We've got a rental firm that wants a column palletizer with a bag claw. They park it at feed mills, cement packers and fertiliser sheds for a season, then truck it to the next site. Half-trained operators will drive it into its ends at full speed with a full load, and it must survive that. Everything gets dusty. We'd build about 100 a year. It's a mid-priced machine: spend where it saves a breakdown, nowhere else.

It lifts 120 kg in the claw at any radius from 850 to 2,500 mm, over 270° of swing, at 400 bags an hour. Bags are up to 450 mm wide and should land within 5 mm of where they're meant to. They come in on the firm's own conveyors, rollers at 146 mm pitch, and go on 144 mm high pallets in stacks of 1,800 mm. Ceilings are 4 m. Floors are already drilled for eight M20 anchors, at the corners and mid-sides of a 980 mm square, and the base may cover 1.2 m square at most. Nothing behind the machine may swing more than 700 mm from the turning axis. Sites give 380 V three-phase and 6 bar air, and the motors may add up to 7.9 kW. The emergency stop is category 1 to IEC 60204-1, and nothing may drop when power or air fails. The whole thing stays under 2 tonnes, goes on an ordinary forklift with forks up to 150 x 50 mm, and comes apart for the truck without rewiring.

For making it, assume the usual for a machine builder our size: our own machining, sheet metal, welding and paint, and outside suppliers for castings, forgings, gears, extrusions, mouldings, heat treatment, electronics and catalogue drive parts. Tell me straight what doesn't meet the list.

# The design

## Loads from a careless season

I estimate 300 kg for carriage and arm, 35 for the trolley, 85 for hub and claw, and 120 for the bag: 540 kg on the lift, 240 kg of it travelling along the arm.

- **Swing:** about 2,280 kg m² at full reach. At 60°/s that is ½ x 2,280 x 1.047² = 1,250 J into the end stop.
- **Rate:** 400 bags an hour leaves 9 s a bag.
- **Arm root:** about 7.5 kNm downward, and some 13 kNm sideways when the swing hits its stop.

## Where reach, balance and lift come from

| Choice | Option | At the brief's limits | Result |
|---|---|---|---|
| Reach | Arm slides through the column | Drawing in from 2,500 to 850 pushes 1,650 mm out behind | Breaks the 700 mm tail |
| | Fixed arm, trolley inside | No tail, but the nose always sweeps 3 m | Taken |
| Balance | None | 540 x 9.81 x 0.8 m/s = 4.2 kW before losses; with 4.1 kW on the other axes, over 7.9 | Loses |
| | All 420 kg of empty weight | 35 plates, 700 mm tall; travel leaves under 390 | Doesn't fit |
| | 185 kg inside the column | (540 - 185) x 9.81 = 3,500 N left to lift | Taken |
| Lift drive | Rack, motor on the carriage | About 25 kg more to lift, and two more cables in the moving chain | Loses |
| | Ball screw, motor in the head | Motor stands still; the screw hangs in tension | Taken |
| Column | Bought square tube | Guides and frames can't be welded inside 2.7 m of closed tube | Loses |
| | Two bent channels | The inner cage is welded in before closing | Taken |

## Four axes: need against drive

**Slew.** A four-point ring with a 400 mm raceway carries the column. Its outside teeth leave the middle free for cables. A 10 Nm motor, a 50:1 reducer and 110:22 teeth give about 2,200 Nm rated and 4,200 peak. A 150° move takes 150/60 + 0.57 = 3.1 s, and the effective torque is 4,200 x √(4 x 0.57/8.5) = 2,180 Nm. Peak torque puts 840 Nm on a reducer rated 650, so its acceleration rating must be confirmed.

**Lift.** The screw is 40 mm with 2,383 mm between bearings. Whirling starts near 18.9 x 34/2,383² x 10⁷ = 1,130 rpm; I allow 80%, or 904. At 800 mm/s the lead must exceed 53 mm, so it is 80 and the screw turns at 600 rpm. A 15 Nm motor through 4:1 gives about 4,000 N against 3,500. At the 10,000 N peak the gearbox sees 141 Nm of its 150. Four size 35 roller blocks, 320 mm apart in height and 280 across, see about 13 kN each from the overhang and 37 kN in a blow on the slew stop (C is 73 kN).

**Reach.** Swinging at full radius throws the trolley outward with 240 x 1.097 x 2.5 = 660 N. A 2.39 Nm motor, 10:1 and a 30 mm pinion radius give about 700 N and 940 mm/s.

**Wrist.** Claw and bag come to some 19 kg m², which takes about 30 Nm to turn 90° in 2.15 s. The 81:1 hollow reducer gives 150, and its own bearing carries the claw.

## Arm, column and claw

Two 140 x 80 x 4 tubes form the arm. Their root stress is 7.5 kNm/128,400 mm³ = 58 MPa, plus about 140 in the sideways blow if each tube bends alone: 200 MPa against 355. Every swing also loads the root welds; their fatigue isn't shown and must be worked out before release. A 120 kg bag bends them 2.1 mm at full reach.

The column is 390 x 400 mm in 10 mm plate, wide enough for the weight's shaft.

Six 12 mm tines a jaw stand at 146 mm, so they pass between the rollers. Half the load on the tips needs 600 N x 126 mm = 76 Nm; the 63 mm cylinder gives 1,680 N x 87 mm = 146 Nm. Each cylinder locks at its end, and the valve stays put without power.

## Hitting the ends at full speed

One elastomer buffer has to take the 1,250 J swing over 40 mm, with up to 2 x 1,250/0.04 = 62.5 kN. A blade under the inner ring meets it at 152°, after a sensor at 151°. The block behind the buffer is welded to both pedestal wall and top.

The lift meets two 350 J absorbers at each end: ½ x 725 kg x 0.8² + 3,500 N x 0.025 = 320 J, plus the rotors. The trolley brings 106 J to one.

## Making a hundred a year

Laser, brake, saw and weld need little tooling, and on the welded frames only the seats and holes are machined.

| Pieces | Material | Process and what it asks |
|---|---|---|
| Pedestal, floor plate, stop block | S235 | Laser, brake or saw, welded; ring seat milled after stress relief |
| Column, turntable, head | S355 | Laser, brake, welded; pads carry 3 mm to mill |
| Carriage, arm | S355 | Laser and saw, welded; seats milled in one setting |
| Weight plates | S235 | Laser |
| Covers | DC01, 2 mm | Laser, brake, corner-welded |
| Screw foot, nut beam | C45 | Milled from bar |
| Sheaves, axle, washers | C45 | Turned |
| Pinions | 16MnCr5 | Hobbed, case-hardened, bore ground |
| Claw plate; profiles | 6061-T6; 6063-T6 | Laser; sawn extrusion |
| Jaws | S355 | Laser, brake or saw, welded |
| Tines | 420 stainless | Threaded and bent soft, then hardened |
| Weight shoes | Acetal | Milled |

Bought: slewing ring, servos with brakes, reducers, ball screw, rails, rack, bearings, ropes, cylinders, valve, slip ring, sensors, buffers, absorbers and cable chains.

## Lines through a turning column

Power, signals and air enter at the pedestal's rear door. Twelve lines and an earth lie in a loose 1.1 m loop that takes the slew; the twelve rise through the ring. Steel ducts keep them off the counterweight. A hanging chain of 30 links follows the lift and one of 24 the trolley. A slip ring with an air way feeds the claw. The control cabinet stands apart.

## Building it and keeping it running

1. Weld, stress-relieve, mill and paint the frames.
2. Bolt ring, column and stops together; fit rails, blocks, screw foot and carriage.
3. Lower the counterweight in from the top, then the head with the screw hanging in it.
4. Lay the ropes, fit the lift motor and front cover.
5. Bolt on the finished arm, then the claw; pull cables and fit covers.

Two hatches reach the weight's buffers and rope ends. For the truck, the counterweight is fixed first. Through the upper hatch go a 200 mm M16 rod, tapered at its top and screwed 17 mm into the weight, and a 140 mm tube over it. The arm is jogged down until the tube meets the head plate, 15 mm above the arm's lowest place. With the axle caps and then the head cover off, a nut on the rod holds the weight both ways. Cover and caps go back on for the road.

Next the arm's cover comes off. The trolley stands at 1,400 mm with the jaws along the arm, and the forks go crosswise under the two tubes, 350 mm to either side of the wrist. They come from the side away from the cable chain, where no ear of the carriage blocks the way out. Loosely strapped to them, the arm comes off at twelve M12 screws, six couplings and an earth screw. Two people draw it 15 mm across the forks, off dowels that stand out 13, and the straps are pulled tight before the forklift backs away. It travels on two 600 mm trestles, since the claw hangs some 500 mm below the tubes. Rod, nut, tube, straps, trestles and the column's timber come with the machine, but aren't in the model yet.

## Against the list

- **120 kg, 2,500 mm:** met by calculation, but for the root welds' fatigue: the lift holds 3,500 N of its rated 4,000, and the range ends at 2,500.
- **850 mm inner radius:** met with the jaws along the arm, down to 800. With the jaws turned, missed: inside 950 the claw's profiles would meet the column.
- **270°:** met, 300°.
- **400 bags an hour:** met by calculation for swings up to 150°, missed over the full 270°. Two 3.1 s transfers, 0.9 s for the jaws and 1.4 s of short lifts make 8.5 s, or 423. That is under a tenth to spare on estimates, so the cycle must be timed on the first machine. A 270° swing takes 5.1 s each way, which leaves about 290.
- **450 mm bags:** met. Jaws stand 332 mm apart and each carrier can move out 205. At 450 the tine tips are 148 mm apart.
- **Within 5 mm:** to be tested. The ring's 0.1 mm backlash alone is 0.9 mm at the claw.
- **146 mm rollers:** met: 12 mm tines at that pitch leave 134 mm for a roller.
- **Pallet and stack:** met. Opening tines dip to 156 mm, 12 over the pallet, less 2 for the arm's sag under a bag; shut, they rise to 2,279 against 1,944.
- **4 m ceiling:** met, 3,590.
- **Anchors and base:** met, 1,090 mm square.
- **700 mm tail:** met, 624 at the drive cover's corner.
- **380 V, 7.9 kW, 6 bar:** met, with nothing spare on power: 2.6 + 3.8 + 2 x 0.75 = 7.9 kW.
- **Category 1 stop:** to be tested. The slew should stop in 0.6 s and 17°; brakes close at 0.7 s.
- **Nothing drops:** met by spring brakes and jaw locks. The lift needs about 10 Nm of its 25 Nm brake, and a jaw about 870 N of its 2,100 N lock.
- **Full-speed ends:** met by calculation on reach: with drive and swing pushing, 106 + (2,100 + 660) x 0.025 = 175 J of 350. On the lift, missed with the drive pushing: at peak it adds 10,000 x 0.025 = 250 J, which makes 570 of 700, and the motor's rotor brings some 80 more. The absorbers can take that, but stopping the rotor in 25 mm adds some 40 Nm to the gearbox's 141, past its 150 peak: see change 4 below. On slew, missed with the drive pushing, and to be tested without, once change 1 below is made: 1,250 J is the buffer's whole rating, with nothing spare for the motor's rotor, and the sensor must cut the motor. A drive pushing at peak adds 4,200/0.255 x 0.04 = 660 J, and 1,910 exceeds the buffer's 1,750 J emergency limit.
- **Dust:** to be tested. Ring and bearings are sealed and blocks wiped, but the front cover has an open 21 mm slot down each side for the carriage. Both need brush strips, which the model lacks. Feed dust can also explode: ask the firm which sites are classed for it, since no motor or sensor here is specified for that.
- **Under 2 tonnes:** met by estimate, 1.5 to 1.7; to be weighed.
- **Forklift:** met on size: the pedestal's pockets are 200 x 95 inside, and the arm travels apart, lying across the forks. Pedestal and column weigh some 1,350 kg by estimate, with their centre 1.4 m above the forks and 40 mm toward the rails. The pockets end 198 mm from the axis, so the column tips at atan(158/1,400), about 6°, which hard braking can reach. The forks therefore go in from the rear, a strap runs from each lifting lug to the forklift's backrest, and a 345 mm timber stands between backrest and column, above the lower hatch. How steadily a 3.6 m column then rides is to be tested.
- **Apart without rewiring:** met for the arm. Pedestal and column stay one piece, 3.6 m long, since the cables run through the ring. On an ordinary truck it has to lie down, and how well the bolted counterweight then holds is to be tested.
- **Mid price:** not costed; quotes must come first.

The tightest spot is the inner reach end: at 735 mm the tines would clear the pedestal by an estimated 1 mm. So the range ends at 800, the sensor trips at 795 and the absorber is met at 785. Pushed home, at 760, it leaves an estimated 26 mm, which needs checking on the first machine.

The model that follows has none of these changes yet. 1 and 4 hold up its release, and so do the open sums above and the answers to 2, 3 and the question on explosive dust:

1. Slew stop: fit a buffer for 1,910 J and the rotor. A longer stroke lets the drive push further, so both must be worked out.
2. Ask the rental firm whether 290 bags an hour will do at 270°. For 400 the slew must run about twice as fast, with four times the energy in its stop and over 7.9 kW.
3. Ask it too whether jaws must turn inside 950 mm. That takes shorter profiles and another place for the cylinders; until then the controller must keep the jaws along the arm there.
4. Lift gearbox: fit one for at least 190 Nm peak.

design.py (build123d, millimetres) builds the pieces and their assembly, and ends with product, the parts list, where each made piece names the folder of its shop programs. Its other words: bodies: what moves as one, the first standing still; joins: how the copies of a body hold; joints: a tree, each at 0 in the pose drawn; stops: copies that meet at the end of a range; loops: pins that close a linkage; couples: gears, screws, belts and cables; cables: drawn only; order: each copy with the way it comes from, and how far; show: about six seconds of the product at work; stands: false if it is held, hung or bolted down; mounted: what a wall, door or bench holds; carries: the load of its use; yearly: how many are made in a year; spec: the ratings, loads, sizes and flows of such a product; drives: what moves each axis; tools: tool points with their payload; unit: two parts of one bought reducer or screw. Part 1 of 5:

FILE: design.py
"""Column palletizer with a bag claw: slew, lift, reach and wrist.

The slew axis is z, the arm points to -x, and the cable chain hangs on the near side, -y.
Named places are measured from the slew axis and the floor, unless their block says otherwise.
"""

import math
from functools import cache

from build123d import *


NEAR, FAR = -1, 1
SIDES = (NEAR, FAR)
UP, DOWN, FRONT, REAR, TO_NEAR, TO_FAR = (0, 0, 1), (0, 0, -1), (-1, 0, 0), (1, 0, 0), (0, -1, 0), (0, 1, 0)
CUT = Mode.SUBTRACT
SHEET = 2  # all covers
MILLED = 3  # taken off pads and flanges, once their frame is welded and stress-relieved
PLAY = 0.05  # between the parts of a bought unit, and round a pilot
TIGHT = 0.02  # k6 shafts in the pinions, N7 seats in the sheaves; the screw's k5 journals have half, and the g6 axle is so much under
LEAD_IN = 0.5
EDGE_BREAK = 0.4  # the cut edges that a hand meets are dressed by so much before coating
BACKLASH = 0.1  # in each mesh; the pinions' teeth are cut full
DOWEL, DOWEL_L = 8, 20  # on the ball screw's foot, nut beam and head
PITCH = {3: 0.5, 4: 0.7, 5: 0.8, 6: 1, 8: 1.25, 10: 1.5, 12: 1.75, 16: 2}
CLEAR = {3: 3.4, 4: 4.5, 5: 5.5, 6: 6.6, 8: 9, 10: 11, 12: 13.5, 16: 17.5}
COUNTERBORE = {6: 11, 8: 14, 10: 18, 12: 20}


def on_circle(d, count, start=0, centre=(0, 0)):
    turns = [math.radians(start + 360 * k / count) for k in range(count)]
    return [(centre[0] + d / 2 * math.cos(a), centre[1] + d / 2 * math.sin(a)) for a in turns]


def grid(us, vs):
    return [(u, v) for u in us for v in vs]


def pair(half, middle=0):
    return (middle - half, middle + half)


def row(first, step, count):
    return [first + step * k for k in range(count)]


# Base
FLOOR_SIDE, FLOOR_T, FLOOR_CORNER = 1090, 20, 60
FLOOR_OPENING = 520
ANCHORS = [p for p in grid((-490, 0, 490), (-490, 0, 490)) if any(p)]  # M20 floor anchors
PEDESTAL, PEDESTAL_CORNER, PEDESTAL_TOP = 600, 95, 434
PEDESTAL_WALL, DECK_T, DECK_BORE = 8, 25, 380
EARTH_POINTS = ((272, 155), (0, -115), (-110, 1100))  # M6, on the cable bracket, under the turntable and on the arm's flange
DRAINS = [on_circle(574, 1, a)[0] for a in (45, 135, 195, 315)]  # for spent grease, under the guard band and clear of the stop block
DECK_Z = PEDESTAL_TOP - DECK_T
LOOP_W, LOOP_H, LOOP_WALL, LOOP_L, LOOP_X = 210, 105, 5, 100, 148  # loops and lugs lift base and column; the arm travels apart
DOOR_Z, DOOR_W, DOOR_H, DOOR_T = 215, 310, 290, 5  # at the rear
DOOR_SCREWS = [p for p in grid((-143, 0, 143), (-133, 0, 133)) if any(p)]
SOCKETS = {"Power socket": (-45, 0), "Signal socket": (-45, -70)}  # on the door, under the stop blade's way
SOCKET_SCREWS = grid(pair(51.5), pair(16))  # size 16 B bulkhead housing
REGULATOR, REGULATOR_SCREWS = (40, 0), grid(pair(17), (38,))  # near the door's middle, out of the tines' way
BRACKET_X, BRACKET_T, BRACKET_Y, BRACKET_Z, BRACKET_HALF = 16, 10, 195, 100, 80  # holds the fixed end of the slew's cables

# Slew: ring, pinion and stops
SEAT_DEPTH, RING_H, RING_STEP = 2, 85, 12
RING_Z = PEDESTAL_TOP - SEAT_DEPTH
RING_OUTSIDE, RING_RACE, RING_BORE = 536, 400, 290
RING_OUTER_BOLTS, RING_INNER_BOLTS = on_circle(475, 24, 7.5), on_circle(330, 24, 15)
SLEW_MODULE, RING_TEETH, SLEW_TEETH, SLEW_RATIO, SLEW_RANGE = 5, 110, 22, 50, 150
SLEW_Y = SLEW_MODULE * (RING_TEETH + SLEW_TEETH) / 2
SLEW_PINION_W, SLEW_PINION_Z, SLEW_SHAFT, SLEW_WASHER = 50, 450, 40, (56, 8, 10)
SLEW_PILOT, SLEW_REDUCER_L, SLEW_REDUCER_BOLTS = 130, 215, on_circle(165, 4, 45)
MESH_PLAY, JACK_Z, JACK_L = 0.5, 17, 35  # the reducer slides so far each way in its seat, and a jack screw sets the backlash
# The stop blade hangs on five pins under the inner ring. It covers a sensor at 151 degrees and meets a buffer at 152.
# One buffer takes the whole swing: 1,250 J, with 120 kg at full reach and full speed.
BUFFER_D, BUFFER_H, BUFFER_STROKE, SENSOR_L, SENSOR_GAP = 98, 86, 40, 80, 2
STOP_PINS, STOP_PIN_D, STOP_PIN_L, STOP_SPIGOT, STOP_ARM_T = 5, 40, 40, (COUNTERBORE[12] - 4 * PLAY, 10), 25
STOP_ARM_Z, STOP_ARM_HOLES = RING_Z + RING_STEP - STOP_PIN_L - STOP_ARM_T, on_circle(330, 24, -30)[:STOP_PINS]
BLADE_T, BLADE_R, BLADE_Z, STOP_ARM_CLAMPS = 35, (185, 285), 280, grid((205,), pair(45))
STOP_AT, STOP_ANGLE, STOP_R, STOP_Z, STOP_L, STOP_H = 225, 18, 255, 318, 120, 140  # the block's faces lie flat to the blade at full stroke
STOP_FACE, STOP_BOTTOM = BUFFER_H - BUFFER_STROKE + BLADE_T / 2, DECK_Z - STOP_H
STOP_RELIEF_L, STOP_RELIEF_H = 30, 36  # the stop arm passes over the block's tip
CORNER_R = (PEDESTAL - PEDESTAL_CORNER) / math.sqrt(2) - PEDESTAL_WALL
STOP_PLATE_T, STOP_BOLTS, SLEW_SENSORS = 10, grid((318,), pair(20)), grid((244,), pair(115))
KEYS = {19: (6, 2.5), 22: (6, 2.5), 40: (12, 3)}  # DIN 6885: width, and height over the shaft
KEY_PLAY, KEY_ROOM, KEY_CORNER = 0.02, 0.6, 0.5

# Turntable, guard and drive cover
TABLE_D, TABLE_T, TABLE_TAB, TABLE_BORE = 600, 25, 420, 120
TABLE_Z = RING_Z + RING_H - SEAT_DEPTH
TABLE_GROOVE = (RING_BORE - 4, RING_RACE - 2 + 4 * PLAY)
TABLE_MID = TABLE_Z + TABLE_T / 2
GUARD_R, GUARD_Z, GUARD_H, GUARD_SCREWS = TABLE_D / 2 + 0.4, 440, 110, (40, 140, 190, 270, 350)
GUARD_GAP = 26  # degrees each side of the drive cover
PLUG_D, TABLE_PLUGS = 25, on_circle(475, 1) + on_circle(475, 1, 105)  # as the column slews, every outer ring screw comes under one of these
HOOD_HALF, HOOD_BOTTOM = 128, 437
HOOD_Y, HOOD_TOP, HOOD_LIP, HOOD_STEP = 610, 1030, 26, 275  # behind the arm
HOOD_SIDE_SCREWS, HOOD_TOP_SCREWS = (305, 360), grid(pair(80), (HOOD_TOP + 15,))

# Column
COLUMN_FRONT, COLUMN_REAR, COLUMN_HALF, COLUMN_TOP = -190, 200, 200, 3230  # it ends inside the head cover
COLUMN_Z = TABLE_Z + TABLE_T
COLUMN_WALL, COLUMN_BEND, WALL_TOP = 10, 18, COLUMN_TOP - 6
FRAME_T, FRAME_LEVELS, FRAME_ROOM, TOP_FRAME_T = 10, (700, 1300, 1870, 2500), 6, 25 - MILLED
FRAME_GAP = 0.5  # to the column's front and rear wall, since the brake holds the halves' width to 0.6; the welds bridge it
DUCT_W, DUCT_DEPTH, DUCT_WALL, DUCT_X = 60, 40, 2, 86  # they keep the cables from the counterweight
DUCT_Y, DUCT_Z, DUCT_TOPS = COLUMN_HALF - COLUMN_WALL - DUCT_DEPTH / 2, 680, {NEAR: 1900, FAR: 3200}
HATCH_W, HATCH_H, HATCH_LAP, HATCH_T, HATCH_LEVELS = 240, 340, 25, 3, (910, 2960)  # at the rear, to the buffers and the rope ends
HATCH_SCREWS = grid(pair(134), (-184, 0, 184))
LUG_X, LUG_Z, LUG_BASE, LUG_OUT, LUG_T, LUG_EYE, LUG_NOSE = -65, 2065, 130, 50, 12, 36, 38
LIFT_RAIL_Y, LIFT_RAIL_Z, LIFT_RAIL_L = 140, 548, 2676
LIFT_PAD_W, LIFT_PAD_T, LIFT_PAD_Y = 50, 20 - MILLED, 144  # the bar keeps its full height outside the rail, as a shoulder
LIFT_PAD_L = 1316  # two under each rail
# Profile rails, size 35 for rollers and 25 for balls: rail width, rail height, hole pitch, screw, block width, height over all, block length
GUIDES = {35: (34, 30, 80, 8, 70, 55, 152), 25: (23, 22, 60, 6, 48, 40, 84)}
RAIL_SINK, BLOCK_THREAD, BLOCK_HOLES = {35: 12, 25: 9}, {35: 12, 25: 8}, {35: grid(pair(36), pair(25)), 25: grid(pair(17.5), pair(17.5))}
LIFT_RAIL_X = COLUMN_FRONT - LIFT_PAD_T
LIFT_RAIL_HOLES = row(18, GUIDES[35][2], 34)
COVER_FRONT, COVER_BACK, COVER_HALF, COVER_BEND = -290, -211, 194, 3
COVER_Z = (800, COLUMN_TOP + 25)  # ends
GREASE_HOLE, NIPPLE_H, NIPPLE_THREAD = 11, 3, 6  # with the arm right down, three holes in the front cover lie over its nipples

# Overtravel of lift and reach: a sensor trips just outside the range, and hydraulic shock absorbers take the full speed.
LIMIT_OVER = 5
ABSORBER_D, ABSORBER_PITCH, ABSORBER_L, ABSORBER_STROKE, ABSORBER_OUT = 25, 1.5, 110, 25, 33
SWITCH, SWITCH_Y, SWITCH_HOLES, SWITCH_SINK = (8, 32, 20), -74, grid((-8,), pair(6)), 3.5  # flat sensors on the column's face, which see the nut beam
CONDUIT_D, CONDUIT_WALL, CONDUIT_Y, CONDUIT_SHORT = 10, 1.5, -113, 45

# Lift drive
LIFT_DOWN, LIFT_UP, LIFT_STOPS = 150, 1950, (-175, 1970)
SCREW_X, SCREW_D, SCREW_LEAD, SCREW_JOURNAL, SCREW_END, LIFT_RATIO = -236, 40, 80, 30, 22, 4  # the long lead keeps the screw under its whirling speed
SCREW_BEARING = (30, 62, 23.8)  # 3206
BEARING_RELIEF, BEARING_FLOAT = 54, 2  # the lower bearing floats, so that the warm screw can grow
NUT_D, NUT_L, NUT_FLANGE = 73, 109, 15
NUT_BOLTS = on_circle(93, 2, 60) + on_circle(93, 2, 120)
FOOT_Z, FOOT_H, FOOT_HALF, FOOT_SINK, FOOT_RELIEF = 805, 80, 98, 28, 8
FOOT_PAD_T, FOOT_MID, FOOT_THREAD = 10 - MILLED, FOOT_Z + FOOT_H / 2, 35
FOOT_BOLTS, FOOT_DOWELS, FOOT_COVER_SCREWS, FOOT_ABSORBER_Y = grid(pair(84), (820, 870)), grid(pair(84), (FOOT_MID,)), grid(pair(45), (835,)), 56
LANTERN_D, LANTERN_H, LANTERN_BOLTS, LANTERN_SINK = 104, 180, grid(pair(31), pair(31)), 6
BEVEL_H, BEVEL_AXIS, BEVEL_REACH, BEVEL_PILOT, BEVEL_RECESS = 130, 67, 135, 62, 6

# Head
HEAD_T, HEAD_NOSE_HALF, HEAD_CHEEK_Y, HEAD_CHEEK_T = 20, 188, 192, 12
HEAD_Z = COLUMN_TOP + HEAD_T
HEAD_MID = COLUMN_TOP + HEAD_T / 2
HEAD_FRONT, HEAD_REAR, HEAD_TOP, HEAD_BOTTOM, HEAD_KNEE, HEAD_HEEL = -295, 375, 3590, 3178, 3342, 212
HEAD_BOLTS, HEAD_DOWELS = grid((-145, -80, 38, 160), pair(167)), grid((-112,), pair(167))
HEAD_COVER_SCREWS, NOSE_SCREWS = grid((-150, 140), (3190,)), pair(45)
VENT_W, VENTS, HEAD_VENT_L = 8, row(-72, 24, 7), 300
HEAD_ABSORBERS, HEAD_BOARD, HEAD_GROMMET = grid((-268,), pair(150)), (85, -105), (DUCT_X, 165)
ROPE_SLOT = 34  # a rope is laid over its sheave with both terminals on
SWITCH_HOLE, SWITCH_HOLE_D = (COLUMN_FRONT - 6, CONDUIT_Y + 2), 12
AXLE_X, AXLE_Z, CAP_D, CAP_T, CAP_EDGE, CAP_OPENING = -130, 3350, 56, 18, 2, 72
AXLE_D, AXLE_BODY, SHEAVE_R, SHEAVE_RIM, SHEAVE_W, ROPE_D, ROPE_Y = 40, 50, 115, 7, 28, 8, 82
SHEAVE_BEARING, CIRCLIP, CIRCLIP_GROOVE = (40, 80, 18), (70, 2.5), (83.5, 2.65)  # 6208, behind a DIN 472 ring
SHEAVE_GROOVE, SHEAVE_LIP, SHEAVE_HOLE, SHEAVE_HOLES, SPACER_WALL = 8.6, 72, 25, on_circle(155, 6), 4.5
AXLE_SHOULDER, AXLE_END, AXLE_THREAD = ROPE_Y - SHEAVE_BEARING[2] / 2, HEAD_CHEEK_Y - 1.5, 24
SPACER_ROOM = 0.3  # at each end, so that the axle drops in between the jig-welded, painted cheeks; its screws then draw them in
SPACER_L = HEAD_CHEEK_Y - HEAD_CHEEK_T - AXLE_SHOULDER - SHEAVE_BEARING[2] - SPACER_ROOM
ROPE_FRONT, TERMINAL_H, TERMINAL_SET = AXLE_X - SHEAVE_R, 70, 18  # each terminal is set so far out, and locked, until both ropes pull alike
LOWER_BEARING_Z, UPPER_BEARING_Z, LOCK_NUT_H = FOOT_Z + FOOT_H - SCREW_BEARING[2], HEAD_Z - LANTERN_SINK, 16
LOCK_NUT_Z, BEVEL_Z = UPPER_BEARING_Z + SCREW_BEARING[2], HEAD_Z + LANTERN_H

# Counterweight
WEIGHT_X, WEIGHT_Z = AXLE_X + SHEAVE_R, 2655
WEIGHT_L, WEIGHT_W, WEIGHT_T, WEIGHT_PLATES, TIE_RODS = 290, 268, 20, 15, grid(pair(90), (0,))
WEIGHT_TOP, TIE_ROD_OVER = WEIGHT_Z + WEIGHT_T * WEIGHT_PLATES, 25
HANGER = 16  # a rod through the head plate hangs the weight while a rope is changed, and on the road clamps it against a loose tube
PIT_PAD_D, PIT_PAD_T, PIT_BUFFERS = 80, 20, grid(pair(115), (0,))  # they stop a falling weight above the cables
GUIDE_BAR, GUIDE_Y, GUIDE_Z = 20, (140, 165), (600, COLUMN_TOP - 5)
SHOE_HALF, SHOE_Y, SHOE_H, SHOE_SCREWS = 32, (102, 152), 25, grid(pair(20), (114,))
SHOE_PLAY, SHOE_SINK, SLEEVE_FLANGE = 2, 8, 1  # play on each side, since the guides are only welded
SHOE_SLOT, SHOE_FLOOR = GUIDE_BAR + 2 * SHOE_PLAY, GUIDE_Y[0] - SHOE_PLAY

# Carriage: it straddles the front cover
CARRIAGE_Z, CARRIAGE_TOP, CHEEK_TOP, CHEEK_T, CHEEK_X, CHEEK_INSIDE = 765, 1245, 1166, 15, (-315, -185), 197
CARRIAGE_FRONT, CARRIAGE_T, EAR_FRONT, EAR_BOTTOM, EAR_WINDOW = -320, 25 - MILLED, -382, 1058, (-366, -338)
LIFT_BLOCKS = (830, 1150)
BLOCK_FACE = LIFT_RAIL_X - GUIDES[35][5]
RUNNER_Y, RUNNER_Z, RUNNER_TAB, RUNNER_SINK = (102, 189), (780, 1227), 62, {8: 9, 10: 10.5}
RUNNER_T, RUNNER_BACK, RUNNER_SEAT = 25, BLOCK_FACE + SEAT_DEPTH, 66
RUNNER_SHOULDERS = {NEAR: LIFT_RAIL_Y + GUIDES[35][4] / 2, FAR: LIFT_RAIL_Y + GUIDES[35][4] / 2 + 1}  # the near blocks lie against theirs
BRIDGE_X, BRIDGE_T, BRIDGE_W, KEY_HOLE = -208, 15, 20, 15
WEB_T, WEB_L, WEB_H, WEB_ROOT = 12, BRIDGE_X - RUNNER_BACK, CHEEK_TOP - RUNNER_Z[0], 2
WEB_Y, RIB_T, RIB_W, RIB_H = RUNNER_Y[1] - WEB_T, 20, 68, 150
FELT, FELT_Z = (2, 20, 300), 980  # it steadies the front cover
BEAM_Z, BEAM_H, BEAM_STEP, BEAM_HALF, BEAM_RELIEF = 1100, 90, 22, 100, (8, 54)
BEAM_BOLTS, BEAM_DOWELS = grid(pair(82), (1116, 1152)), grid(pair(82), (1134,))
BEAM_TOP, NUT_NIPPLE_Z = BEAM_Z + BEAM_H, BEAM_Z + BEAM_H / 2
SWITCH_LEVELS = (BEAM_Z - LIFT_DOWN - LIMIT_OVER, BEAM_TOP + LIFT_UP + LIMIT_OVER)
LIFT_BLOCK_SCREWS = [(y + v, z + u) for y, z in grid(pair(LIFT_RAIL_Y), LIFT_BLOCKS) for u, v in BLOCK_HOLES[35]]
FLANGE_BOLTS = grid(pair(170), (820,)) + grid(pair(170), (1030,)) + grid((-170, -135, 135, 170), (1150,)) + grid((-170, -135, 135, 170), (1222,))
FLANGE_DOWELS = grid(pair(110), (820,))

# Arm
ARM_Z, ARM_TOP, ARM_HALF, ARM_ROOT, ARM_NOSE, NOSE_KNEE, NOSE_START = 835, 1250, 200, -299, -2980, 1114, -2780
ARM_SCREWS, ARM_SCREW_Z = row(-430, -804, 4), 903
SLOT_X, SLOT_Z, SLOT_L, SLOT_H = -897, 1000, 98, 36
FLANGE_T, FLANGE_HALF = 20 - MILLED, 196
FLANGE_X = CARRIAGE_FRONT - FLANGE_T
TUBE_W, TUBE_H, TUBE_WALL, TUBE_Y, TUBE_END = 80, 140, 4, 148, -2900
REACH_PAD_W, REACH_PAD_T, REACH_PAD_X, REACH_RAIL_Z = 70, 15 - MILLED, (-2770, -470), 990  # with shoulders for rail and rack
TUBE_TOP, TUBE_INSIDE, TUBE_OUTSIDE = REACH_RAIL_Z - REACH_PAD_T, TUBE_Y - TUBE_W / 2, TUBE_Y + TUBE_W / 2
GUSSET_T, GUSSET_Z, GUSSET_END, BOSS = 6, 940, -830, 30
REACH_RAIL_Y, REACH_RAIL_X, REACH_RAIL_L = 160, -2760, 2260
REACH_RAIL_HOLES = row(20, GUIDES[25][2], 38)
CROSS_T, CROSS_Z = 15, (850, 1066)
TRAY_X, TRAY_T, TRAY_W, TRAY_H, TRAY_RAMP = (-2750, -520), 3, 52, 80, (14, -8)  # one under each run of the reach chain
TRAY_POSTS, POST_W = row(sum(TRAY_X) / 2 - 640, 640, 3), 40
COUPLING_X, COUPLING_T, COUPLING_ENDS = -640, 5, (-30, 50)  # the trolley's lines part here when the arm comes off

# Trolley and wrist, with x from the wrist axis
WRIST_X, REACH_MIN, REACH_MAX, WRIST_RANGE = -1380, 800, 2500, 360
REACH_STOPS = (785, 2565)  # both lie past their sensors, and the claw clears the pedestal even with the inner shock absorber pushed home
TROLLEY_X, TROLLEY_HALF, TROLLEY_T, REACH_BLOCKS = (-170, 230), 184, 15, pair(120)
TROLLEY_Z = REACH_RAIL_Z + GUIDES[25][5]
TROLLEY_TOP = TROLLEY_Z + TROLLEY_T
CROSS_FACES = (TROLLEY_X[0] - REACH_STOPS[1] - ABSORBER_OUT, TROLLEY_X[1] - REACH_STOPS[0] + ABSORBER_OUT)
REACH_BLOCK_SCREWS = [(x + u, y + v) for x, y in grid(REACH_BLOCKS, pair(REACH_RAIL_Y)) for u, v in BLOCK_HOLES[25]]
REACH_MODULE, REACH_TEETH, REACH_RATIO, REACH_SHAFT, REACH_WASHER = 2, 30, 10, 22, (32, 6, 6)
RACK, RACK_TEETH, RACK_SINK = 24, 320, 7
RACK_PITCH = math.pi * REACH_MODULE
REACH_PINION = (160, TUBE_INSIDE + REACH_MODULE - REACH_MODULE * REACH_TEETH / 2)
RACK_Z = REACH_RAIL_Z - SEAT_DEPTH
REACH_PINION_Z = RACK_Z + 1
RACK_X = WRIST_X + REACH_PINION[0] - 201.5 * RACK_PITCH
RACK_HOLES, RACK_HOLE_Y = row(10 * RACK_PITCH, 20 * RACK_PITCH, 16), 15
REACH_PILOT, REACH_BOLTS, ANGLE_AXIS, ANGLE_REACH = 80, on_circle(100, 4, 45), 50, 95
REACH_SENSOR, FLAG, FLAG_SCREWS, FLAG_SINK = (-70, -121), (90, 25, 20), grid(pair(30), (0,)), 7
FLAGS = [REACH_SENSOR[0] - r - s * (FLAG[0] / 2 + LIMIT_OVER) for r, s in zip((REACH_MIN, REACH_MAX), SIDES)]
WRIST_RATIO, WRIST_BODY, WRIST_FLANGE_T, WRIST_OFFSET, WRIST_HOUSING, WRIST_DROP, WRIST_BORE = 81, 146, 12, 62, 50, 65, 30
WRIST_BOLTS = [on_circle(164, 1, s * a)[0] for a in (55, 105, 155) for s in SIDES]
TROLLEY_BOARD, BOARD, BOARD_HOLES, PILLAR_H = (10, -136), (100, 56, 1.6), grid(pair(45), pair(23)), 10
BOARD_SOCKETS = {"trunk": (14, -14), "sensor 1": (-30, 14), "sensor 2": (-13, 14), "claw": (28, 14)}
CASE, CASE_WALL, CASE_LID, CASE_SCREWS = (120, 80, 37), 2.5, 8, grid(pair(53.5), pair(33.5))
GLAND_H, GLAND_CABLES = 18, {"trunk": 8, "sensor 1": 4, "sensor 2": 4, "claw": 6}
SLIP_RING_D, SLIP_RING_H, SLIP_RING_FLANGE, SLIP_RING_STEM, SLIP_RING_SCREWS = 40, 70, 4, 22, grid((-12,), pair(28))
SLIP_RING_PORTS = [(0, s * (SLIP_RING_D / 2 + 12), 55) for s in SIDES]  # signals, air
POST_T, POST_FOOT, POST_SCREWS = 4, 48, grid((15, 45), (145,))
# Servo frames: pilot, its depth, bolt circle, screw, flange thickness, shaft, its length
FRAMES = {130: (110, 5, 145, 8, 14, 22, 57), 80: (70, 3, 90, 5, 8, 19, 35)}
SLEW_MOTOR_L, LIFT_MOTOR_L, SMALL_MOTOR_L, PLUG_H = 266, 290, 148, 22

# Claw; x from the wrist axis
HUB_D, HUB_NECK, HUB_NECK_H, HUB_Z = 115, 85, 12, 800
HUB_PILOT, HUB_SPIGOT, HUB_GRIP, OUTPUT_PILOT, HUB_RECESS = 45, 5, 60, 44, 5
HUB_H = TROLLEY_TOP - WRIST_DROP - HUB_Z
HUB_BOLTS, TOOL_BOLTS, TOOL_DOWEL, DOWEL_D, DOWEL_DEPTH = on_circle(62, 6), on_circle(62, 6, 30), on_circle(76, 1, 18), 5, 8
CLAW_L, CLAW_W, CLAW_T = 480, 345, 12
CLAW_Z = HUB_Z - CLAW_T
PROFILE, PROFILE_L, PROFILE_X, PROFILE_SLOT, PROFILE_LIP = 80, 1060, 200, 20, 4.5
PROFILE_Z = CLAW_Z - PROFILE
CLAW_SCREWS = grid(pair(PROFILE_X + PROFILE_SLOT), (-156, -52, 52, 156))
CARRIER_Y, CARRIER_SCREWS = (45, 325), grid(pair(PROFILE_X + PROFILE_SLOT), (75, 185, 295))
CARRIER_Z = PROFILE_Z - CLAW_T
PILLOW_X, PILLOW_H, PILLOW_BOLTS, PILLOW_BASE, PILLOW_WASHER = 145, 36.5, pair(52.5), 15, 2  # UCP205
JAW_Y, JAW_Z, JAW_SHAFT, JAW_SHAFT_L = 141, CARRIER_Z - PILLOW_H, 25, 340
VALVE, VALVE_H, VALVE_SCREWS = (105, 0), 35, grid((0,), pair(22))
# Jaw; y outward and z from its shaft
JAW_ARM_X, JAW_ARM_T, JAW_HUB, JAW_BLEND = 100, 12, 28, 90
LEVER_L, LEVER_T, LEVER_LEAN, LEVER_PIN = 100, 15, 30, 16
LEVER_TIP = (LEVER_L * math.sin(math.radians(LEVER_LEAN)), LEVER_L * math.cos(math.radians(LEVER_LEAN)))
STROKE = round(2 * LEVER_TIP[0])
BAR_L, BAR_T, BAR_Y, BAR_Z, BAR_HOLE = 770, 4, (25, 67), (-228, -130), 60
TINES, TINE_D, TINE_Y, TINE_TOP, TINE_BOTTOM, TINE_TIP, TINE_BEND, TINE_THREAD = row(-365, 146, 6), 12, 48, -85, -324, -126, 18, 66
TINE_HOLE, TINE_EDGE, TINE_GUIDE = 12.2, 1, (19, 10)
TRUNNION_Y, TRUNNION_X, TRUNNION_BOLTS, CYLINDER, CYLINDER_L = 294, 56, pair(18), 75, 232
CYLINDER_Z = JAW_Z + LEVER_TIP[1]
ROD_REACH = TRUNNION_Y - JAW_Y - LEVER_TIP[0]
CYLINDER_PORTS = (26, CYLINDER_L - 16)

# Catalogue sizes of bought parts
RING_BALL, RING_SINK, SLEW_REDUCER_FLANGE, MOTOR_THREAD = 20, 13, 15, 14
BUFFER_STUD, TERMINAL_STUD, T_NUT_H, EARTH_LUG_L, TOOTHED_T = 12, 36, 6.5, 21, 0.7
PILLOW_RACE, GRUB_Z, GRUB_L = [(JAW_SHAFT + 10, -14, 20), (44, -7, 7)], 16, 6
PISTON, ROD_D, TRUNNION_D, TRUNNION_W, BUSH_D, CLEVIS, PORT_OUT = (168, 192), 20, 20, 20, 23, 32, 14
VALVE_PORTS = [(x, s * 66, -VALVE_H / 2) for s in SIDES for x in pair(9)]

# Cables. In the chains: across and along the pins, and diameter. In the grommets: x, y and diameter.
CHAIN_LINES = {"reach power": (-9, 13, 10), "reach encoder": (-9, 0, 7), "wrist power": (9, 13, 10), "wrist encoder": (9, 0, 7),
               "trolley signals": (-9, -13, 8), "air": (9, -13, 8), "arm earth": (0, 6.5, 4)}
SLEW_LINES = {"slew power": (-7, 0, 12), "slew encoder": (7, 0, 7)}
HEAD_LINES = {"lift power": (0, 0, 13), "lift encoder": (15, 0, 7), "head signals": (-15, 0, 7)}
RISERS = {name: (x0 + s * u, y0 + s * v, d) for lines, x0, y0, s in ((CHAIN_LINES, -14, -20, -1), (SLEW_LINES, 0, 40, 1), (HEAD_LINES, 30, 10, 1)) for name, (u, v, d) in lines.items()}
TABLE_EARTH = (15, -40, 4)  # it ends under the turntable
COUPLINGS = {"reach power": (-163, 1186), "reach encoder": (-137, 1186), "wrist power": (-111, 1186),
             "trolley signals": (-163, 1214), "air": (-137, 1214), "wrist encoder": (-111, 1214)}  # y and z
SLEW_CABLE_HOLE, GROMMET_D = (40, 585), 50

# Cable chains; links: in the fixed run, the bend and the moving run
LINK, LINK_H, LINK_W, LINK_BEND, END_FACE, END_SCREWS = 60, 58, 80, 30, 33, pair(20)
LIFT_CHAIN = {"start": (DUCT_X, -318.5, 1910), "heading": DOWN, "axis": TO_FAR, "links": (17, 11, 2), "span": 421}  # it starts inside the upper box, at mid-stroke
REACH_CHAIN = {"start": (-1620, -152, 1200), "heading": FRONT, "axis": DOWN, "links": (6, 8, 10), "span": 300}
BOX_W, BOX_DEPTH, BOX_H, BOX_DUCT, BOX_NECK, BOX_BACK_H, BOX_TAB = 70, 162, 204, 76, 63, 145, 18
BOX_TOPS, BOX_RELIEF = (2010, 1146), 2 * SHEET + 1
BOX_FRONT = SHEET - BOX_W  # from the rear inside face
BOX_FLARE = 5  # degrees that the front side leans out, so that the chain's bend clears the upper box at full lift; both boxes are alike
WINDOW_MARGIN, WINDOW_CORNER = 6, 6  # of the cables' window behind each box
STRIP_T, STRIP_GRIP, STRIP_L = 2, 6, DUCT_W - 2 * (DUCT_WALL + WINDOW_CORNER)  # the cables hang over it, on the sill of the column's window
BOX_SCREWS = grid((-50, -16), (10,)) + grid((12,), (-22, -56))  # from the box's rear inside face and its top
CHAIN_GUIDE_Z, CHAIN_GUIDE_H, CHAIN_GUIDE_LIP, CHAIN_GUIDE_T, CHAIN_GUIDE_X, CHAIN_GUIDE_Y = 1480, 192, 110, 3, (66, 125), -368
CHAIN_GUIDE_SCREWS = grid((92,), pair(78, CHAIN_GUIDE_Z))


def chain_headings(chain, travel=0):
    """The angle of each link from the fixed run, when the moving end has gone so far toward the straight runs' open side."""
    fixed, bend, _ = chain["links"]
    middle, span = fixed + bend / 2 - travel / (2 * LINK), chain["span"] / LINK
    for _ in range(8):  # the bend opens or closes a little, so that the two runs stay as far apart
        headings = [min(180, max(0, 90 + 180 / bend * (k + 0.5 - middle))) for k in range(sum(chain["links"]))]
        bend *= span / sum(math.sin(math.radians(a)) for a in headings)
    return [round(a, 9) for a in headings]


def chain_places(chain):
    """The fixed end, each link, and the moving end: x runs from pin to pin, y points into the bend."""
    place = Plane(chain["start"], x_dir=chain["heading"], z_dir=chain["axis"]).location * Pos(-LINK, 0, 0)
    places, angles = [place], [0, *chain_headings(chain), 180]
    for before, after in zip(angles, angles[1:]):
        places.append(places[-1] * Pos(LINK, 0, 0) * Rot(0, 0, after - before))
    return places


LIFT_LINKS, REACH_LINKS = chain_places(LIFT_CHAIN), chain_places(REACH_CHAIN)
LIFT_END_SCREWS = [[(end * Pos(LINK / 2, way * END_FACE, z)).position for z in END_SCREWS] for end, way in ((LIFT_LINKS[0], -1), (LIFT_LINKS[-1], 1))]
REACH_END_SCREWS = [[(end * Pos(LINK / 2, way * END_FACE, z)).position for z in END_SCREWS] for end, way in ((REACH_LINKS[0], -1), (REACH_LINKS[-1], 1))]
BOXES = [Vector(screws[0].X, y, top) for screws, y, top in zip(LIFT_END_SCREWS, (-COLUMN_HALF, -CHEEK_INSIDE - CHEEK_T), BOX_TOPS)]
TRAY_Z = REACH_CHAIN["start"][2] - LINK_W / 2 - 0.5
TRAY_SCREWS, COUPLING_SCREWS = grid(TRAY_POSTS, pair(15, TRAY_Z + 42)), grid((COUPLING_X + 28,), pair(15, TRAY_Z + 42))
POST_Y = REACH_END_SCREWS[1][0].Y


# ---------------------------------------------------------------- features


def plan(x=0, y=0):
    """The three sketch planes, shifted so that the product's point given is the piece's origin."""
    return Plane((-x, -y, 0))


def side_view(x=0, z=0):
    return Plane((-x, 0, -z), x_dir=REAR, z_dir=TO_NEAR)


def front_view(y=0, z=0):
    return Plane((0, -y, -z), x_dir=TO_FAR, z_dir=REAR)


def facing(point, way):
    return Plane(point, z_dir=way).location


def rect(us, vs, radius=0, mode=Mode.ADD):
    size = abs(us[1] - us[0]), abs(vs[1] - vs[0])
    with Locations((sum(us) / 2, sum(vs) / 2)):
        RectangleRounded(*size, radius, mode=mode) if radius else Rectangle(*size, mode=mode)


def outline(points, radius=0, mode=Mode.ADD):
    area = sum(a[0] * b[1] - b[0] * a[1] for a, b in zip(points, points[1:] + points[:1]))
    face = Face(Wire.make_polygon(points if area > 0 else points[::-1]))
    add(face.fillet_2d(radius, face.vertices()) if radius else face, mode=mode)


def circles(points, d, mode=CUT):
    with Locations(*points):
        Circle(d / 2, mode=mode)


def slab(xs, ys, zs, mode=Mode.ADD):
    with Locations(tuple(sum(span) / 2 for span in (xs, ys, zs))):
        Box(*(abs(span[1] - span[0]) for span in (xs, ys, zs)), mode=mode)


def rounds(steps, at=(Location(),), grow=0, mode=Mode.ADD):
    """Cylinders (diameter, from z, to z) on the z axis of each place."""
    for d, z0, z1 in steps:
        with Locations(*[place * Pos(0, 0, (z0 + z1) / 2) for place in at]):
            Cylinder(d / 2 + grow, abs(z1 - z0) + 2 * grow, mode=mode)


def drilled(at, d, depth):
    rounds([(d, -depth, 0)], at, mode=CUT)


def tap_drill(d, pitch=None):
    return round(d - (pitch or PITCH[d]), 1)


def tapped(at, d, depth):
    rounds([(d, -depth, 0), (tap_drill(d), -depth - 3 * PITCH[d], -depth)], at, mode=CUT)


def reamed(at, d, depth):
    rounds([(d, -depth, 0), (d - 0.2, -depth - 1, 0)], at, mode=CUT)


def counterbored(at, d, sink, depth):
    rounds([(COUNTERBORE[d], -sink, 0), (CLEAR[d], -depth, -sink)], at, mode=CUT)


def lead_in(part, d, z):
    chamfer([e for e in part.edges().filter_by(GeomType.CIRCLE) if abs(e.radius - d / 2) < 0.01 and abs(e.arc_center.Z - z) < 0.01], LEAD_IN)


def level(points, z, way=UP, shift=(0, 0)):
    return [facing((x + shift[0], y + shift[1], z), way) for x, y in points]


def across(points, x, way=FRONT):
    return [facing((x, y, z), way) for y, z in points]


def sideways(points, y, way):
    return [facing((x, y, z), way) for x, z in points]


def lowered(points, z):
    return [(u, v - z) for u, v in points]


def folded(points, t, radius):
    """The section of a sheet whose middle follows the points, with that inside radius at each corner."""
    points = [Vector(*p) for p in points]
    ways = [(b - a).normalized() for a, b in zip(points, points[1:])]
    sides = []
    for s in (t / 2, -t / 2):
        left = [Vector(-w.Y, w.X) * s for w in ways]
        last, edges = points[0] + left[0], []
        for k in range(1, len(ways)):
            a, b = ways[k - 1], ways[k]
            half, inward = math.radians(a.get_angle(b)) / 2, (b - a).normalized()
            run, centre = (radius + t / 2) * math.tan(half), points[k] + inward * (radius + t / 2) / math.cos(half)
            start, end = points[k] - a * run + left[k - 1], points[k] + b * run + left[k]
            edges += [Edge.make_line(last, start), Edge.make_three_point_arc(start, centre - inward * (start - centre).length, end)]
            last = end
        sides.append((edges + [Edge.make_line(last, points[-1] + left[-1])], points[0] + left[0], points[-1] + left[-1]))
    face = Face(Wire(sides[0][0] + sides[1][0] + [Edge.make_line(sides[0][k], sides[1][k]) for k in (1, 2)]))
    return face if face.normal_at().Z > 0 else -face


def gear(module, teeth, backlash, start=0):
    """Involute teeth, 20 degrees, the first at the start angle."""
    r = module * teeth / 2
    base, tip, root = r * math.cos(math.radians(20)), r + module, r - 1.25 * module
    involute = lambda radius: math.tan(a := math.acos(min(1, base / radius))) - a
    half = lambda radius: (math.pi * module / 2 - backlash) / (2 * r) + involute(r) - involute(radius)
    at = lambda radius, angle: Vector(radius * math.cos(angle), radius * math.sin(angle))
    step, high, edges = 2 * math.pi / teeth, 0.6 * module, []
    wide = min(0.38 * module / root, 0.8 * (step / 2 - half(root)))  # the fillet that the hob leaves
    flank = [(q, half(q) + wide * (1 - math.sin(u))) for u in row(0, math.pi / 8, 4) for q in [root + high * (1 - math.cos(u))]]
    flank += [(q, half(q)) for q in row(root + high, (tip - root - high) / 5, 6)]
    for k in range(teeth):
        a = math.radians(start) + k * step
        rising, falling = ([at(q, a + s * angle) for q, angle in flank] for s in (-1, 1))
        edges += [Edge.make_spline(rising), Edge.make_three_point_arc(rising[-1], at(tip, a), falling[-1]), Edge.make_spline(falling[::-1]),
                  Edge.make_three_point_arc(falling[0], at(root, a + step / 2), at(root, a + step - flank[0][1]))]
    return Face(Wire(edges))


def key(shaft, zs, mode=Mode.ADD):
    """A parallel key, or the way for it."""
    (width, over), way = KEYS[shaft], mode == CUT
    with Locations((0, 0, sum(zs) / 2)):
        Box(shaft / 2 + over + KEY_ROOM * way, width + KEY_PLAY * way, abs(zs[1] - zs[0]), align=(Align.MIN, Align.CENTER, Align.CENTER), mode=mode)


# ---------------------------------------------------------------- base


@cache
def make_floor_plate():
    with BuildPart() as p:
        with BuildSketch():
            RectangleRounded(FLOOR_SIDE, FLOOR_SIDE, FLOOR_CORNER)
            Circle(FLOOR_OPENING / 2, mode=CUT)
            circles(ANCHORS, 24)
        extrude(amount=FLOOR_T)
    return p.part


def pedestal_wall(door):
    """One face and one corner of the pedestal; the square-cut edges leave a vee for the weld."""
    flat, t, mitre = PEDESTAL / 2 - PEDESTAL_CORNER, PEDESTAL_WALL, math.tan(math.radians(22.5))
    corner = PEDESTAL_CORNER - 1.5 * t * mitre / math.sqrt(2)
    with BuildPart() as p:
        with BuildSketch():
            add(folded([(t * mitre - flat, t / 2), (flat - t * mitre / 2, t / 2), (flat - t * mitre / 2 + corner, t / 2 + corner)], t, 10))
        extrude(amount=DECK_Z - FLOOR_T)
        if door:
            with BuildSketch(side_view(0, FLOOR_T - DOOR_Z)):
                RectangleRounded(DOOR_W - 50, DOOR_H - 50, 20)
                circles(DOOR_SCREWS, 6, Mode.ADD)
            extrude(amount=-t, mode=CUT)
    return p.part


@cache
def make_pedestal_wall():
    return pedestal_wall(door=False)


@cache
def make_pedestal_rear_wall():
    return pedestal_wall(door=True)


@cache
def make_pedestal_top():
    with BuildPart() as p:
        with BuildSketch() as s:
            Rectangle(PEDESTAL, PEDESTAL)
            chamfer(s.vertices(), PEDESTAL_CORNER)
            Circle(DECK_BORE / 2, mode=CUT)
            circles(RING_OUTER_BOLTS, 12)
            circles(DRAINS, CLEAR[8])
        extrude(amount=DECK_T)
        drilled([Pos(0, 0, DECK_T)], RING_OUTSIDE + 4 * PLAY, SEAT_DEPTH)  # centres the slewing ring
    return p.part


def box_tube(w, h, wall):
    RectangleRounded(w, h, 2 * wall)
    RectangleRounded(w - 2 * wall, h - 2 * wall, wall, mode=CUT)


@cache
def make_fork_loop():
    with BuildPart() as p:
        with BuildSketch(Plane.YZ):
            box_tube(LOOP_W, LOOP_H, LOOP_WALL)
        extrude(amount=LOOP_L / 2, both=True)
    return p.part


@cache
def make_service_door():
    with BuildPart() as p:
        with BuildSketch():
            RectangleRounded(DOOR_W, DOOR_H, 10)
            circles(DOOR_SCREWS, CLEAR[6])
            with Locations(*SOCKETS.values()):
                RectangleRounded(82, 35, 3, mode=CUT)
                circles(SOCKET_SCREWS, 4)
            with Locations(REGULATOR):
                Circle(9, mode=CUT)
                circles(REGULATOR_SCREWS, 5)
        extrude(amount=DOOR_T)
    return p.part


@cache
def make_cable_bracket():
    with BuildPart() as p:
        with BuildSketch(front_view(BRACKET_Y, BRACKET_Z)) as s:
            rect((BRACKET_Y - BRACKET_HALF, PEDESTAL / 2 - PEDESTAL_WALL), pair(BRACKET_HALF, BRACKET_Z))
            chamfer(s.vertices(), 8)
            circles([(BRACKET_Y, BRACKET_Z)], TABLE_BORE)
            circles(EARTH_POINTS[:1], 6)
        extrude(amount=BRACKET_T)
    return p.part


def stop_half(r):
    """Half the stop block's width, so far from the slew axis."""
    angle = math.radians(STOP_ANGLE)
    return r * math.tan(angle) - STOP_FACE / math.cos(angle)


def stop_seats():
    return [Pos(-CORNER_R, 0, STOP_Z - STOP_BOTTOM) * Rot(0, 0, s * STOP_ANGLE) * facing((STOP_R, -s * STOP_FACE, 0), (0, s, 0)) for s in SIDES]


@cache
def make_stop_block():
    """A wedge, welded into a corner of the pedestal and under its top, which takes the blow."""
    with BuildPart() as p:
        with BuildSketch(plan(CORNER_R)):
            outline([(r, s * stop_half(r)) for s in SIDES for r in (CORNER_R, CORNER_R - STOP_L)[::s]])
        extrude(amount=STOP_H)
        slab((-STOP_L, STOP_RELIEF_L - STOP_L), pair(stop_half(CORNER_R)), (STOP_H - STOP_RELIEF_H, STOP_H), CUT)
        tapped(stop_seats(), 12, BUFFER_STUD)
        tapped(level(STOP_BOLTS, 0, DOWN, (-CORNER_R, 0)), 8, 18)
    return p.part


@cache
def make_sensor_plate():
    """Under the stop block, it reaches round both buffers."""
    x, y = SLEW_SENSORS[1]
    half = [(CORNER_R - 11, 45), (x + 18, y + 18), (x - 18, y + 18), (x - 18, y - 16), (280, 84), (298, 30)]
    with BuildPart() as p:
        with BuildSketch(plan(CORNER_R)):
            outline(half + [(u, -v) for u, v in half[::-1]], 8)
            circles(STOP_BOLTS, CLEAR[8])
            circles(SLEW_SENSORS, 12)  # M12 x 1 sensors
        extrude(amount=STOP_PLATE_T)
    return p.part


@cache
def make_stop_pin():
    """Its spigots key the stop arm to the counterbores of the inner ring, so that the bolts take no shear."""
    spigot, length = STOP_SPIGOT
    with BuildPart() as p:
        rounds([(STOP_PIN_D, 0, STOP_PIN_L), (spigot, -length, STOP_PIN_L + length)])
        Hole(CLEAR[12] / 2)
        for z in (-length, STOP_PIN_L + length):
            lead_in(p, spigot, z)
    return p.part

@cache
def make_stop_arm():
    x, y = STOP_ARM_HOLES[-1]
    half = [(BLADE_R[1], BLADE_T / 2 + 14), (x + 22, y + 23), (x - 22, y + 23)]
    with BuildPart() as p:
        with BuildSketch():
            outline(half + [(u, -v) for u, v in half[::-1]], 12)
            circles(STOP_ARM_CLAMPS, CLEAR[8])  # they hold it on the mill
        extrude(amount=STOP_ARM_T)
        counterbored(level(STOP_ARM_HOLES, STOP_ARM_T), 12, STOP_SPIGOT[1] + 1, STOP_ARM_T)
    return p.part


@cache
def make_stop_blade():
    with BuildPart() as p:
        slab((0, BLADE_R[1] - BLADE_R[0]), pair(BLADE_T / 2), (0, STOP_ARM_Z - BLADE_Z))
    return p.part


# ---------------------------------------------------------------- turntable and slew drive


def guard_screws(radius, z):
    return [Rot(0, 0, a) * facing((radius, 0, z), REAR) for a in GUARD_SCREWS]


def hood_screws(half, z):
    return [facing((s * half, y, z), (s, 0, 0)) for s in SIDES for y in HOOD_SIDE_SCREWS]


@cache
def make_turntable():
    with BuildPart() as p:
        with BuildSketch():
            Circle(TABLE_D / 2)
            rect(pair(HOOD_HALF), (0, TABLE_TAB), 20)
            Circle(TABLE_BORE / 2, mode=CUT)
            circles(RING_INNER_BOLTS, 12)
            circles(EARTH_POINTS[1:2], 6)
            circles(TABLE_PLUGS, PLUG_D)
            with Locations((0, SLEW_Y)):
                SlotCenterToCenter(2 * MESH_PLAY, SLEW_PILOT, rotation=90, mode=CUT)
                circles(SLEW_REDUCER_BOLTS, 10)
        extrude(amount=TABLE_T)
        with BuildSketch():  # centres the slewing ring
            Circle(TABLE_GROOVE[1] / 2)
            Circle(TABLE_GROOVE[0] / 2, mode=CUT)
        extrude(amount=SEAT_DEPTH, mode=CUT)
        tapped(guard_screws(TABLE_D / 2, TABLE_T / 2) + hood_screws(HOOD_HALF, TABLE_T / 2), 5, 12)
        drilled([facing((0, TABLE_TAB, JACK_Z), TO_FAR)], 8, TABLE_TAB - SLEW_Y)
    return p.part


@cache
def make_guard_band():
    with BuildPart() as p:
        with BuildSketch(Plane.XZ.rotated((0, 0, 90 + GUARD_GAP))):
            rect((GUARD_R, GUARD_R + SHEET), (0, GUARD_H))
        revolve(axis=Axis.Z, revolution_arc=360 - 2 * GUARD_GAP)
        drilled(guard_screws(GUARD_R + 2 * SHEET, TABLE_MID - GUARD_Z), CLEAR[5], 3 * SHEET)
    return p.part


def pinion(module, teeth, width, shaft):
    with BuildPart() as p:
        extrude(gear(module, teeth, 0), amount=width)
        Hole(shaft / 2)
        lead_in(p, shaft, width)
        with BuildSketch():
            rect((0, shaft / 2 + KEYS[shaft][1] + KEY_ROOM), pair((KEYS[shaft][0] + KEY_PLAY) / 2), KEY_CORNER)
        extrude(amount=width, mode=CUT)
    return p.part


@cache
def make_slew_pinion():
    return pinion(SLEW_MODULE, SLEW_TEETH, SLEW_PINION_W, SLEW_SHAFT)


def end_washer(d, t, screw, edge=LEAD_IN):
    """Held on the end of a shaft by an ISO 10642 screw."""
    with BuildPart() as p:
        rounds([(d, 0, t)])
        chamfer(p.edges().filter_by(GeomType.CIRCLE).sort_by(Axis.Z)[-1], edge)
        with Locations((0, 0, t)):
            CounterSinkHole(CLEAR[screw] / 2, 1.12 * screw, counter_sink_angle=90)
    return p.part


@cache
def make_slew_washer():
    return end_washer(*SLEW_WASHER)


@cache
def make_drive_cover():
    m = SHEET / 2
    with BuildPart() as p:
        with BuildSketch(front_view(COLUMN_HALF, HOOD_BOTTOM)):
            add(folded([(COLUMN_HALF + m, HOOD_TOP + HOOD_LIP), (COLUMN_HALF + m, HOOD_TOP - m), (HOOD_Y - m, HOOD_TOP - m),
                        (HOOD_Y - m, HOOD_BOTTOM + m), (HOOD_STEP, HOOD_BOTTOM + m)], SHEET, SHEET))
        extrude(amount=HOOD_HALF, both=True)
        drilled(sideways(lowered(HOOD_TOP_SCREWS, HOOD_BOTTOM), SHEET, TO_FAR), CLEAR[5], SHEET)
    return p.part


@cache
def make_drive_cover_side():
    with BuildPart() as p:
        with BuildSketch(front_view(COLUMN_HALF, HOOD_BOTTOM)):
            outline([(COLUMN_HALF + 8, HOOD_TOP), (HOOD_Y, HOOD_TOP), (HOOD_Y, HOOD_BOTTOM), (HOOD_STEP, HOOD_BOTTOM), (HOOD_STEP, COLUMN_Z + 2), (COLUMN_HALF + 8, COLUMN_Z + 2)], 2 * SHEET)
            circles(grid(HOOD_SIDE_SCREWS, (TABLE_MID,)), CLEAR[5])
            with Locations(*[(500, 890 + z) for z in VENTS]):  # vents for the motor
                SlotOverall(130, VENT_W, mode=CUT)
        extrude(amount=SHEET / 2, both=True)
    return p.part


# ---------------------------------------------------------------- column


def box_window(box, xs, mode):
    rect(xs, (box.Z - BOX_DUCT + WINDOW_MARGIN, box.Z - WINDOW_MARGIN), WINDOW_CORNER, mode)


def box_screws(box):
    return [(box.X + x, box.Z + z) for x, z in BOX_SCREWS]


def hatch_screws():
    return [(y, level_ + z) for level_ in HATCH_LEVELS for y, z in HATCH_SCREWS]


def switch_screws():
    return [(SWITCH_Y + y, level_ + z) for level_ in SWITCH_LEVELS for y, z in SWITCH_HOLES]


def column_half(side):
    m, mine = COLUMN_WALL / 2, lambda points: [q for q in lowered(points, COLUMN_Z) if q[0] * side > 0]
    with BuildPart() as p:
        with BuildSketch():
            add(folded([(COLUMN_FRONT + m, 0), (COLUMN_FRONT + m, side * (COLUMN_HALF - m)), (COLUMN_REAR - m, side * (COLUMN_HALF - m)), (COLUMN_REAR - m, 0)], COLUMN_WALL, COLUMN_BEND))
        extrude(amount=WALL_TOP - COLUMN_Z)
        with BuildSketch(side_view(0, COLUMN_Z).offset(-side * COLUMN_HALF)):
            circles(HEAD_COVER_SCREWS, 5, Mode.ADD)
            if side == NEAR:
                box_window(BOXES[0], pair(DUCT_W / 2 - DUCT_WALL, DUCT_X), Mode.ADD)
                circles(box_screws(BOXES[0]) + CHAIN_GUIDE_SCREWS, 5, Mode.ADD)
            else:
                circles([SLEW_CABLE_HOLE], GROMMET_D, Mode.ADD)
                circles(HOOD_TOP_SCREWS, 5, Mode.ADD)
        extrude(amount=side * COLUMN_WALL, mode=CUT)
        with BuildSketch(front_view(0, COLUMN_Z).offset(COLUMN_REAR)):
            for z in HATCH_LEVELS:
                rect(pair(HATCH_W / 2), pair(HATCH_H / 2, z), 40)
        extrude(amount=-COLUMN_WALL, mode=CUT)
        drilled(across(mine(hatch_screws()), COLUMN_REAR, REAR), 5, COLUMN_WALL)
        drilled(across(mine(FOOT_BOLTS), COLUMN_FRONT), 10, COLUMN_WALL)
        drilled(across(mine(FOOT_DOWELS), COLUMN_FRONT), DOWEL, COLUMN_WALL)
        if side == NEAR:
            drilled(across(mine(switch_screws()), COLUMN_FRONT), 3, COLUMN_WALL)
    return p.part


@cache
def make_near_column_half():
    return column_half(NEAR)


@cache
def make_far_column_half():
    return column_half(FAR)


def column_frame(t, top):
    """Welded across the column, round the counterweight's shaft, with notches that place the guides and the cable ducts."""
    with BuildPart() as p:
        with BuildSketch() as s:
            rect((COLUMN_FRONT + COLUMN_WALL + FRAME_GAP, COLUMN_REAR - COLUMN_WALL - FRAME_GAP), pair(COLUMN_HALF - COLUMN_WALL))
            chamfer(s.vertices(), COLUMN_BEND)
            rect(pair(WEIGHT_L / 2 + FRAME_ROOM, WEIGHT_X), pair(WEIGHT_W / 2 + FRAME_ROOM), 10, CUT)
            rect(pair(SHOE_HALF + FRAME_ROOM, WEIGHT_X), pair(SHOE_Y[1] + FRAME_ROOM), 5, CUT)
            rect(pair(GUIDE_BAR / 2 + 0.2, WEIGHT_X), pair(GUIDE_Y[1]), mode=CUT)
            if top:
                circles(HEAD_BOLTS, 10)
                circles(HEAD_DOWELS, DOWEL)
                rect(pair(DUCT_W / 2 - DUCT_WALL, DUCT_X), (HEAD_GROMMET[1] - 8, COLUMN_HALF), 2, CUT)
            else:
                for side in SIDES:
                    rect(pair(DUCT_W / 2 + 0.2, DUCT_X), pair(DUCT_DEPTH / 2, side * DUCT_Y), mode=CUT)
        extrude(amount=t)
    return p.part


@cache
def make_diaphragm():
    return column_frame(FRAME_T, top=False)


@cache
def make_top_frame():
    return column_frame(TOP_FRAME_T, top=True)


@cache
def make_weight_guide():
    with BuildPart() as p:
        slab(pair(GUIDE_BAR / 2), pair((GUIDE_Y[1] - GUIDE_Y[0]) / 2), (0, GUIDE_Z[1] - GUIDE_Z[0]))
    return p.part


def duct(side):
    with BuildPart() as p:
        with BuildSketch():
            box_tube(DUCT_W, DUCT_DEPTH, DUCT_WALL)
        extrude(amount=DUCT_TOPS[side] - DUCT_Z)
    return p.part


@cache
def make_near_duct():
    return duct(NEAR)


@cache
def make_far_duct():
    return duct(FAR)


@cache
def make_sensor_conduit():
    with BuildPart() as p:
        rounds([(CONDUIT_D, 0, SWITCH_LEVELS[1] - SWITCH_LEVELS[0] - 2 * CONDUIT_SHORT)])
        Hole(CONDUIT_D / 2 - CONDUIT_WALL)
    return p.part


@cache
def make_hatch():
    with BuildPart() as p:
        with BuildSketch(Plane.YZ):
            RectangleRounded(HATCH_W + 2 * HATCH_LAP, HATCH_H + 2 * HATCH_LAP, 10)
            circles(HATCH_SCREWS, CLEAR[5])
        extrude(amount=HATCH_T)
    return p.part


@cache
def make_buffer_pad():
    with BuildPart() as p:
        rounds([(PIT_PAD_D, 0, PIT_PAD_T)])
        Hole(6)
    return p.part


@cache
def make_lift_rail_pad():
    """The rail's middle is y = 0, and the shoulder lies toward +y."""
    ys = pair(LIFT_PAD_W / 2, LIFT_PAD_Y - LIFT_RAIL_Y)
    with BuildPart() as p:
        slab(pair(LIFT_PAD_L / 2), ys, (0, LIFT_PAD_T))
        slab(pair(LIFT_PAD_L / 2), (GUIDES[35][0] / 2, ys[1]), (0, LIFT_PAD_T + MILLED))
        drilled(level([(x - LIFT_PAD_L / 2, 0) for x in LIFT_RAIL_HOLES if x < LIFT_PAD_L], LIFT_PAD_T), 8, LIFT_PAD_T)
    return p.part


@cache
def make_foot_pad():
    """Milled with the rail pads, so that the ball screw stands parallel to the rails."""
    with BuildPart() as p:
        slab(pair(FOOT_HALF), pair(FOOT_H / 2), (0, FOOT_PAD_T))
        drilled(level(lowered(FOOT_BOLTS, FOOT_MID), FOOT_PAD_T), 10, FOOT_PAD_T)
        drilled(level(lowered(FOOT_DOWELS, FOOT_MID), FOOT_PAD_T), DOWEL, FOOT_PAD_T)
    return p.part


@cache
def make_lifting_lug():
    with BuildPart() as p:
        with BuildSketch(Plane.YZ):
            with BuildLine():
                Line((0, -LUG_BASE / 2), (0, LUG_BASE / 2))
                CenterArc((LUG_OUT, 0), LUG_NOSE, -80, 160)
            make_hull()
            circles([(LUG_OUT, 0)], LUG_EYE)
        extrude(amount=LUG_T / 2, both=True)
    return p.part


@cache
def make_front_cover():
    m = SHEET / 2
    with BuildPart() as p:
        with BuildSketch(plan(COVER_FRONT)):
            add(folded([(COVER_BACK, m - COVER_HALF), (COVER_FRONT + m, m - COVER_HALF), (COVER_FRONT + m, COVER_HALF - m), (COVER_BACK, COVER_HALF - m)], SHEET, COVER_BEND))
        extrude(amount=COVER_Z[1] - COVER_Z[0])
        drilled(across(lowered(FOOT_COVER_SCREWS + grid(NOSE_SCREWS, (HEAD_MID,)), COVER_Z[0]), 0), CLEAR[5], SHEET)
        down, port = LIFT_DOWN + COVER_Z[0], block_ports(35)[0].position
        drilled(across([(0, NUT_NIPPLE_Z - down)], 0), GREASE_HOLE, SHEET)
        drilled(sideways([(LIFT_RAIL_X - port.Z - COVER_FRONT, LIFT_BLOCKS[1] + port.X - down)], COVER_HALF, TO_FAR), GREASE_HOLE, 2 * COVER_HALF)
    return p.part
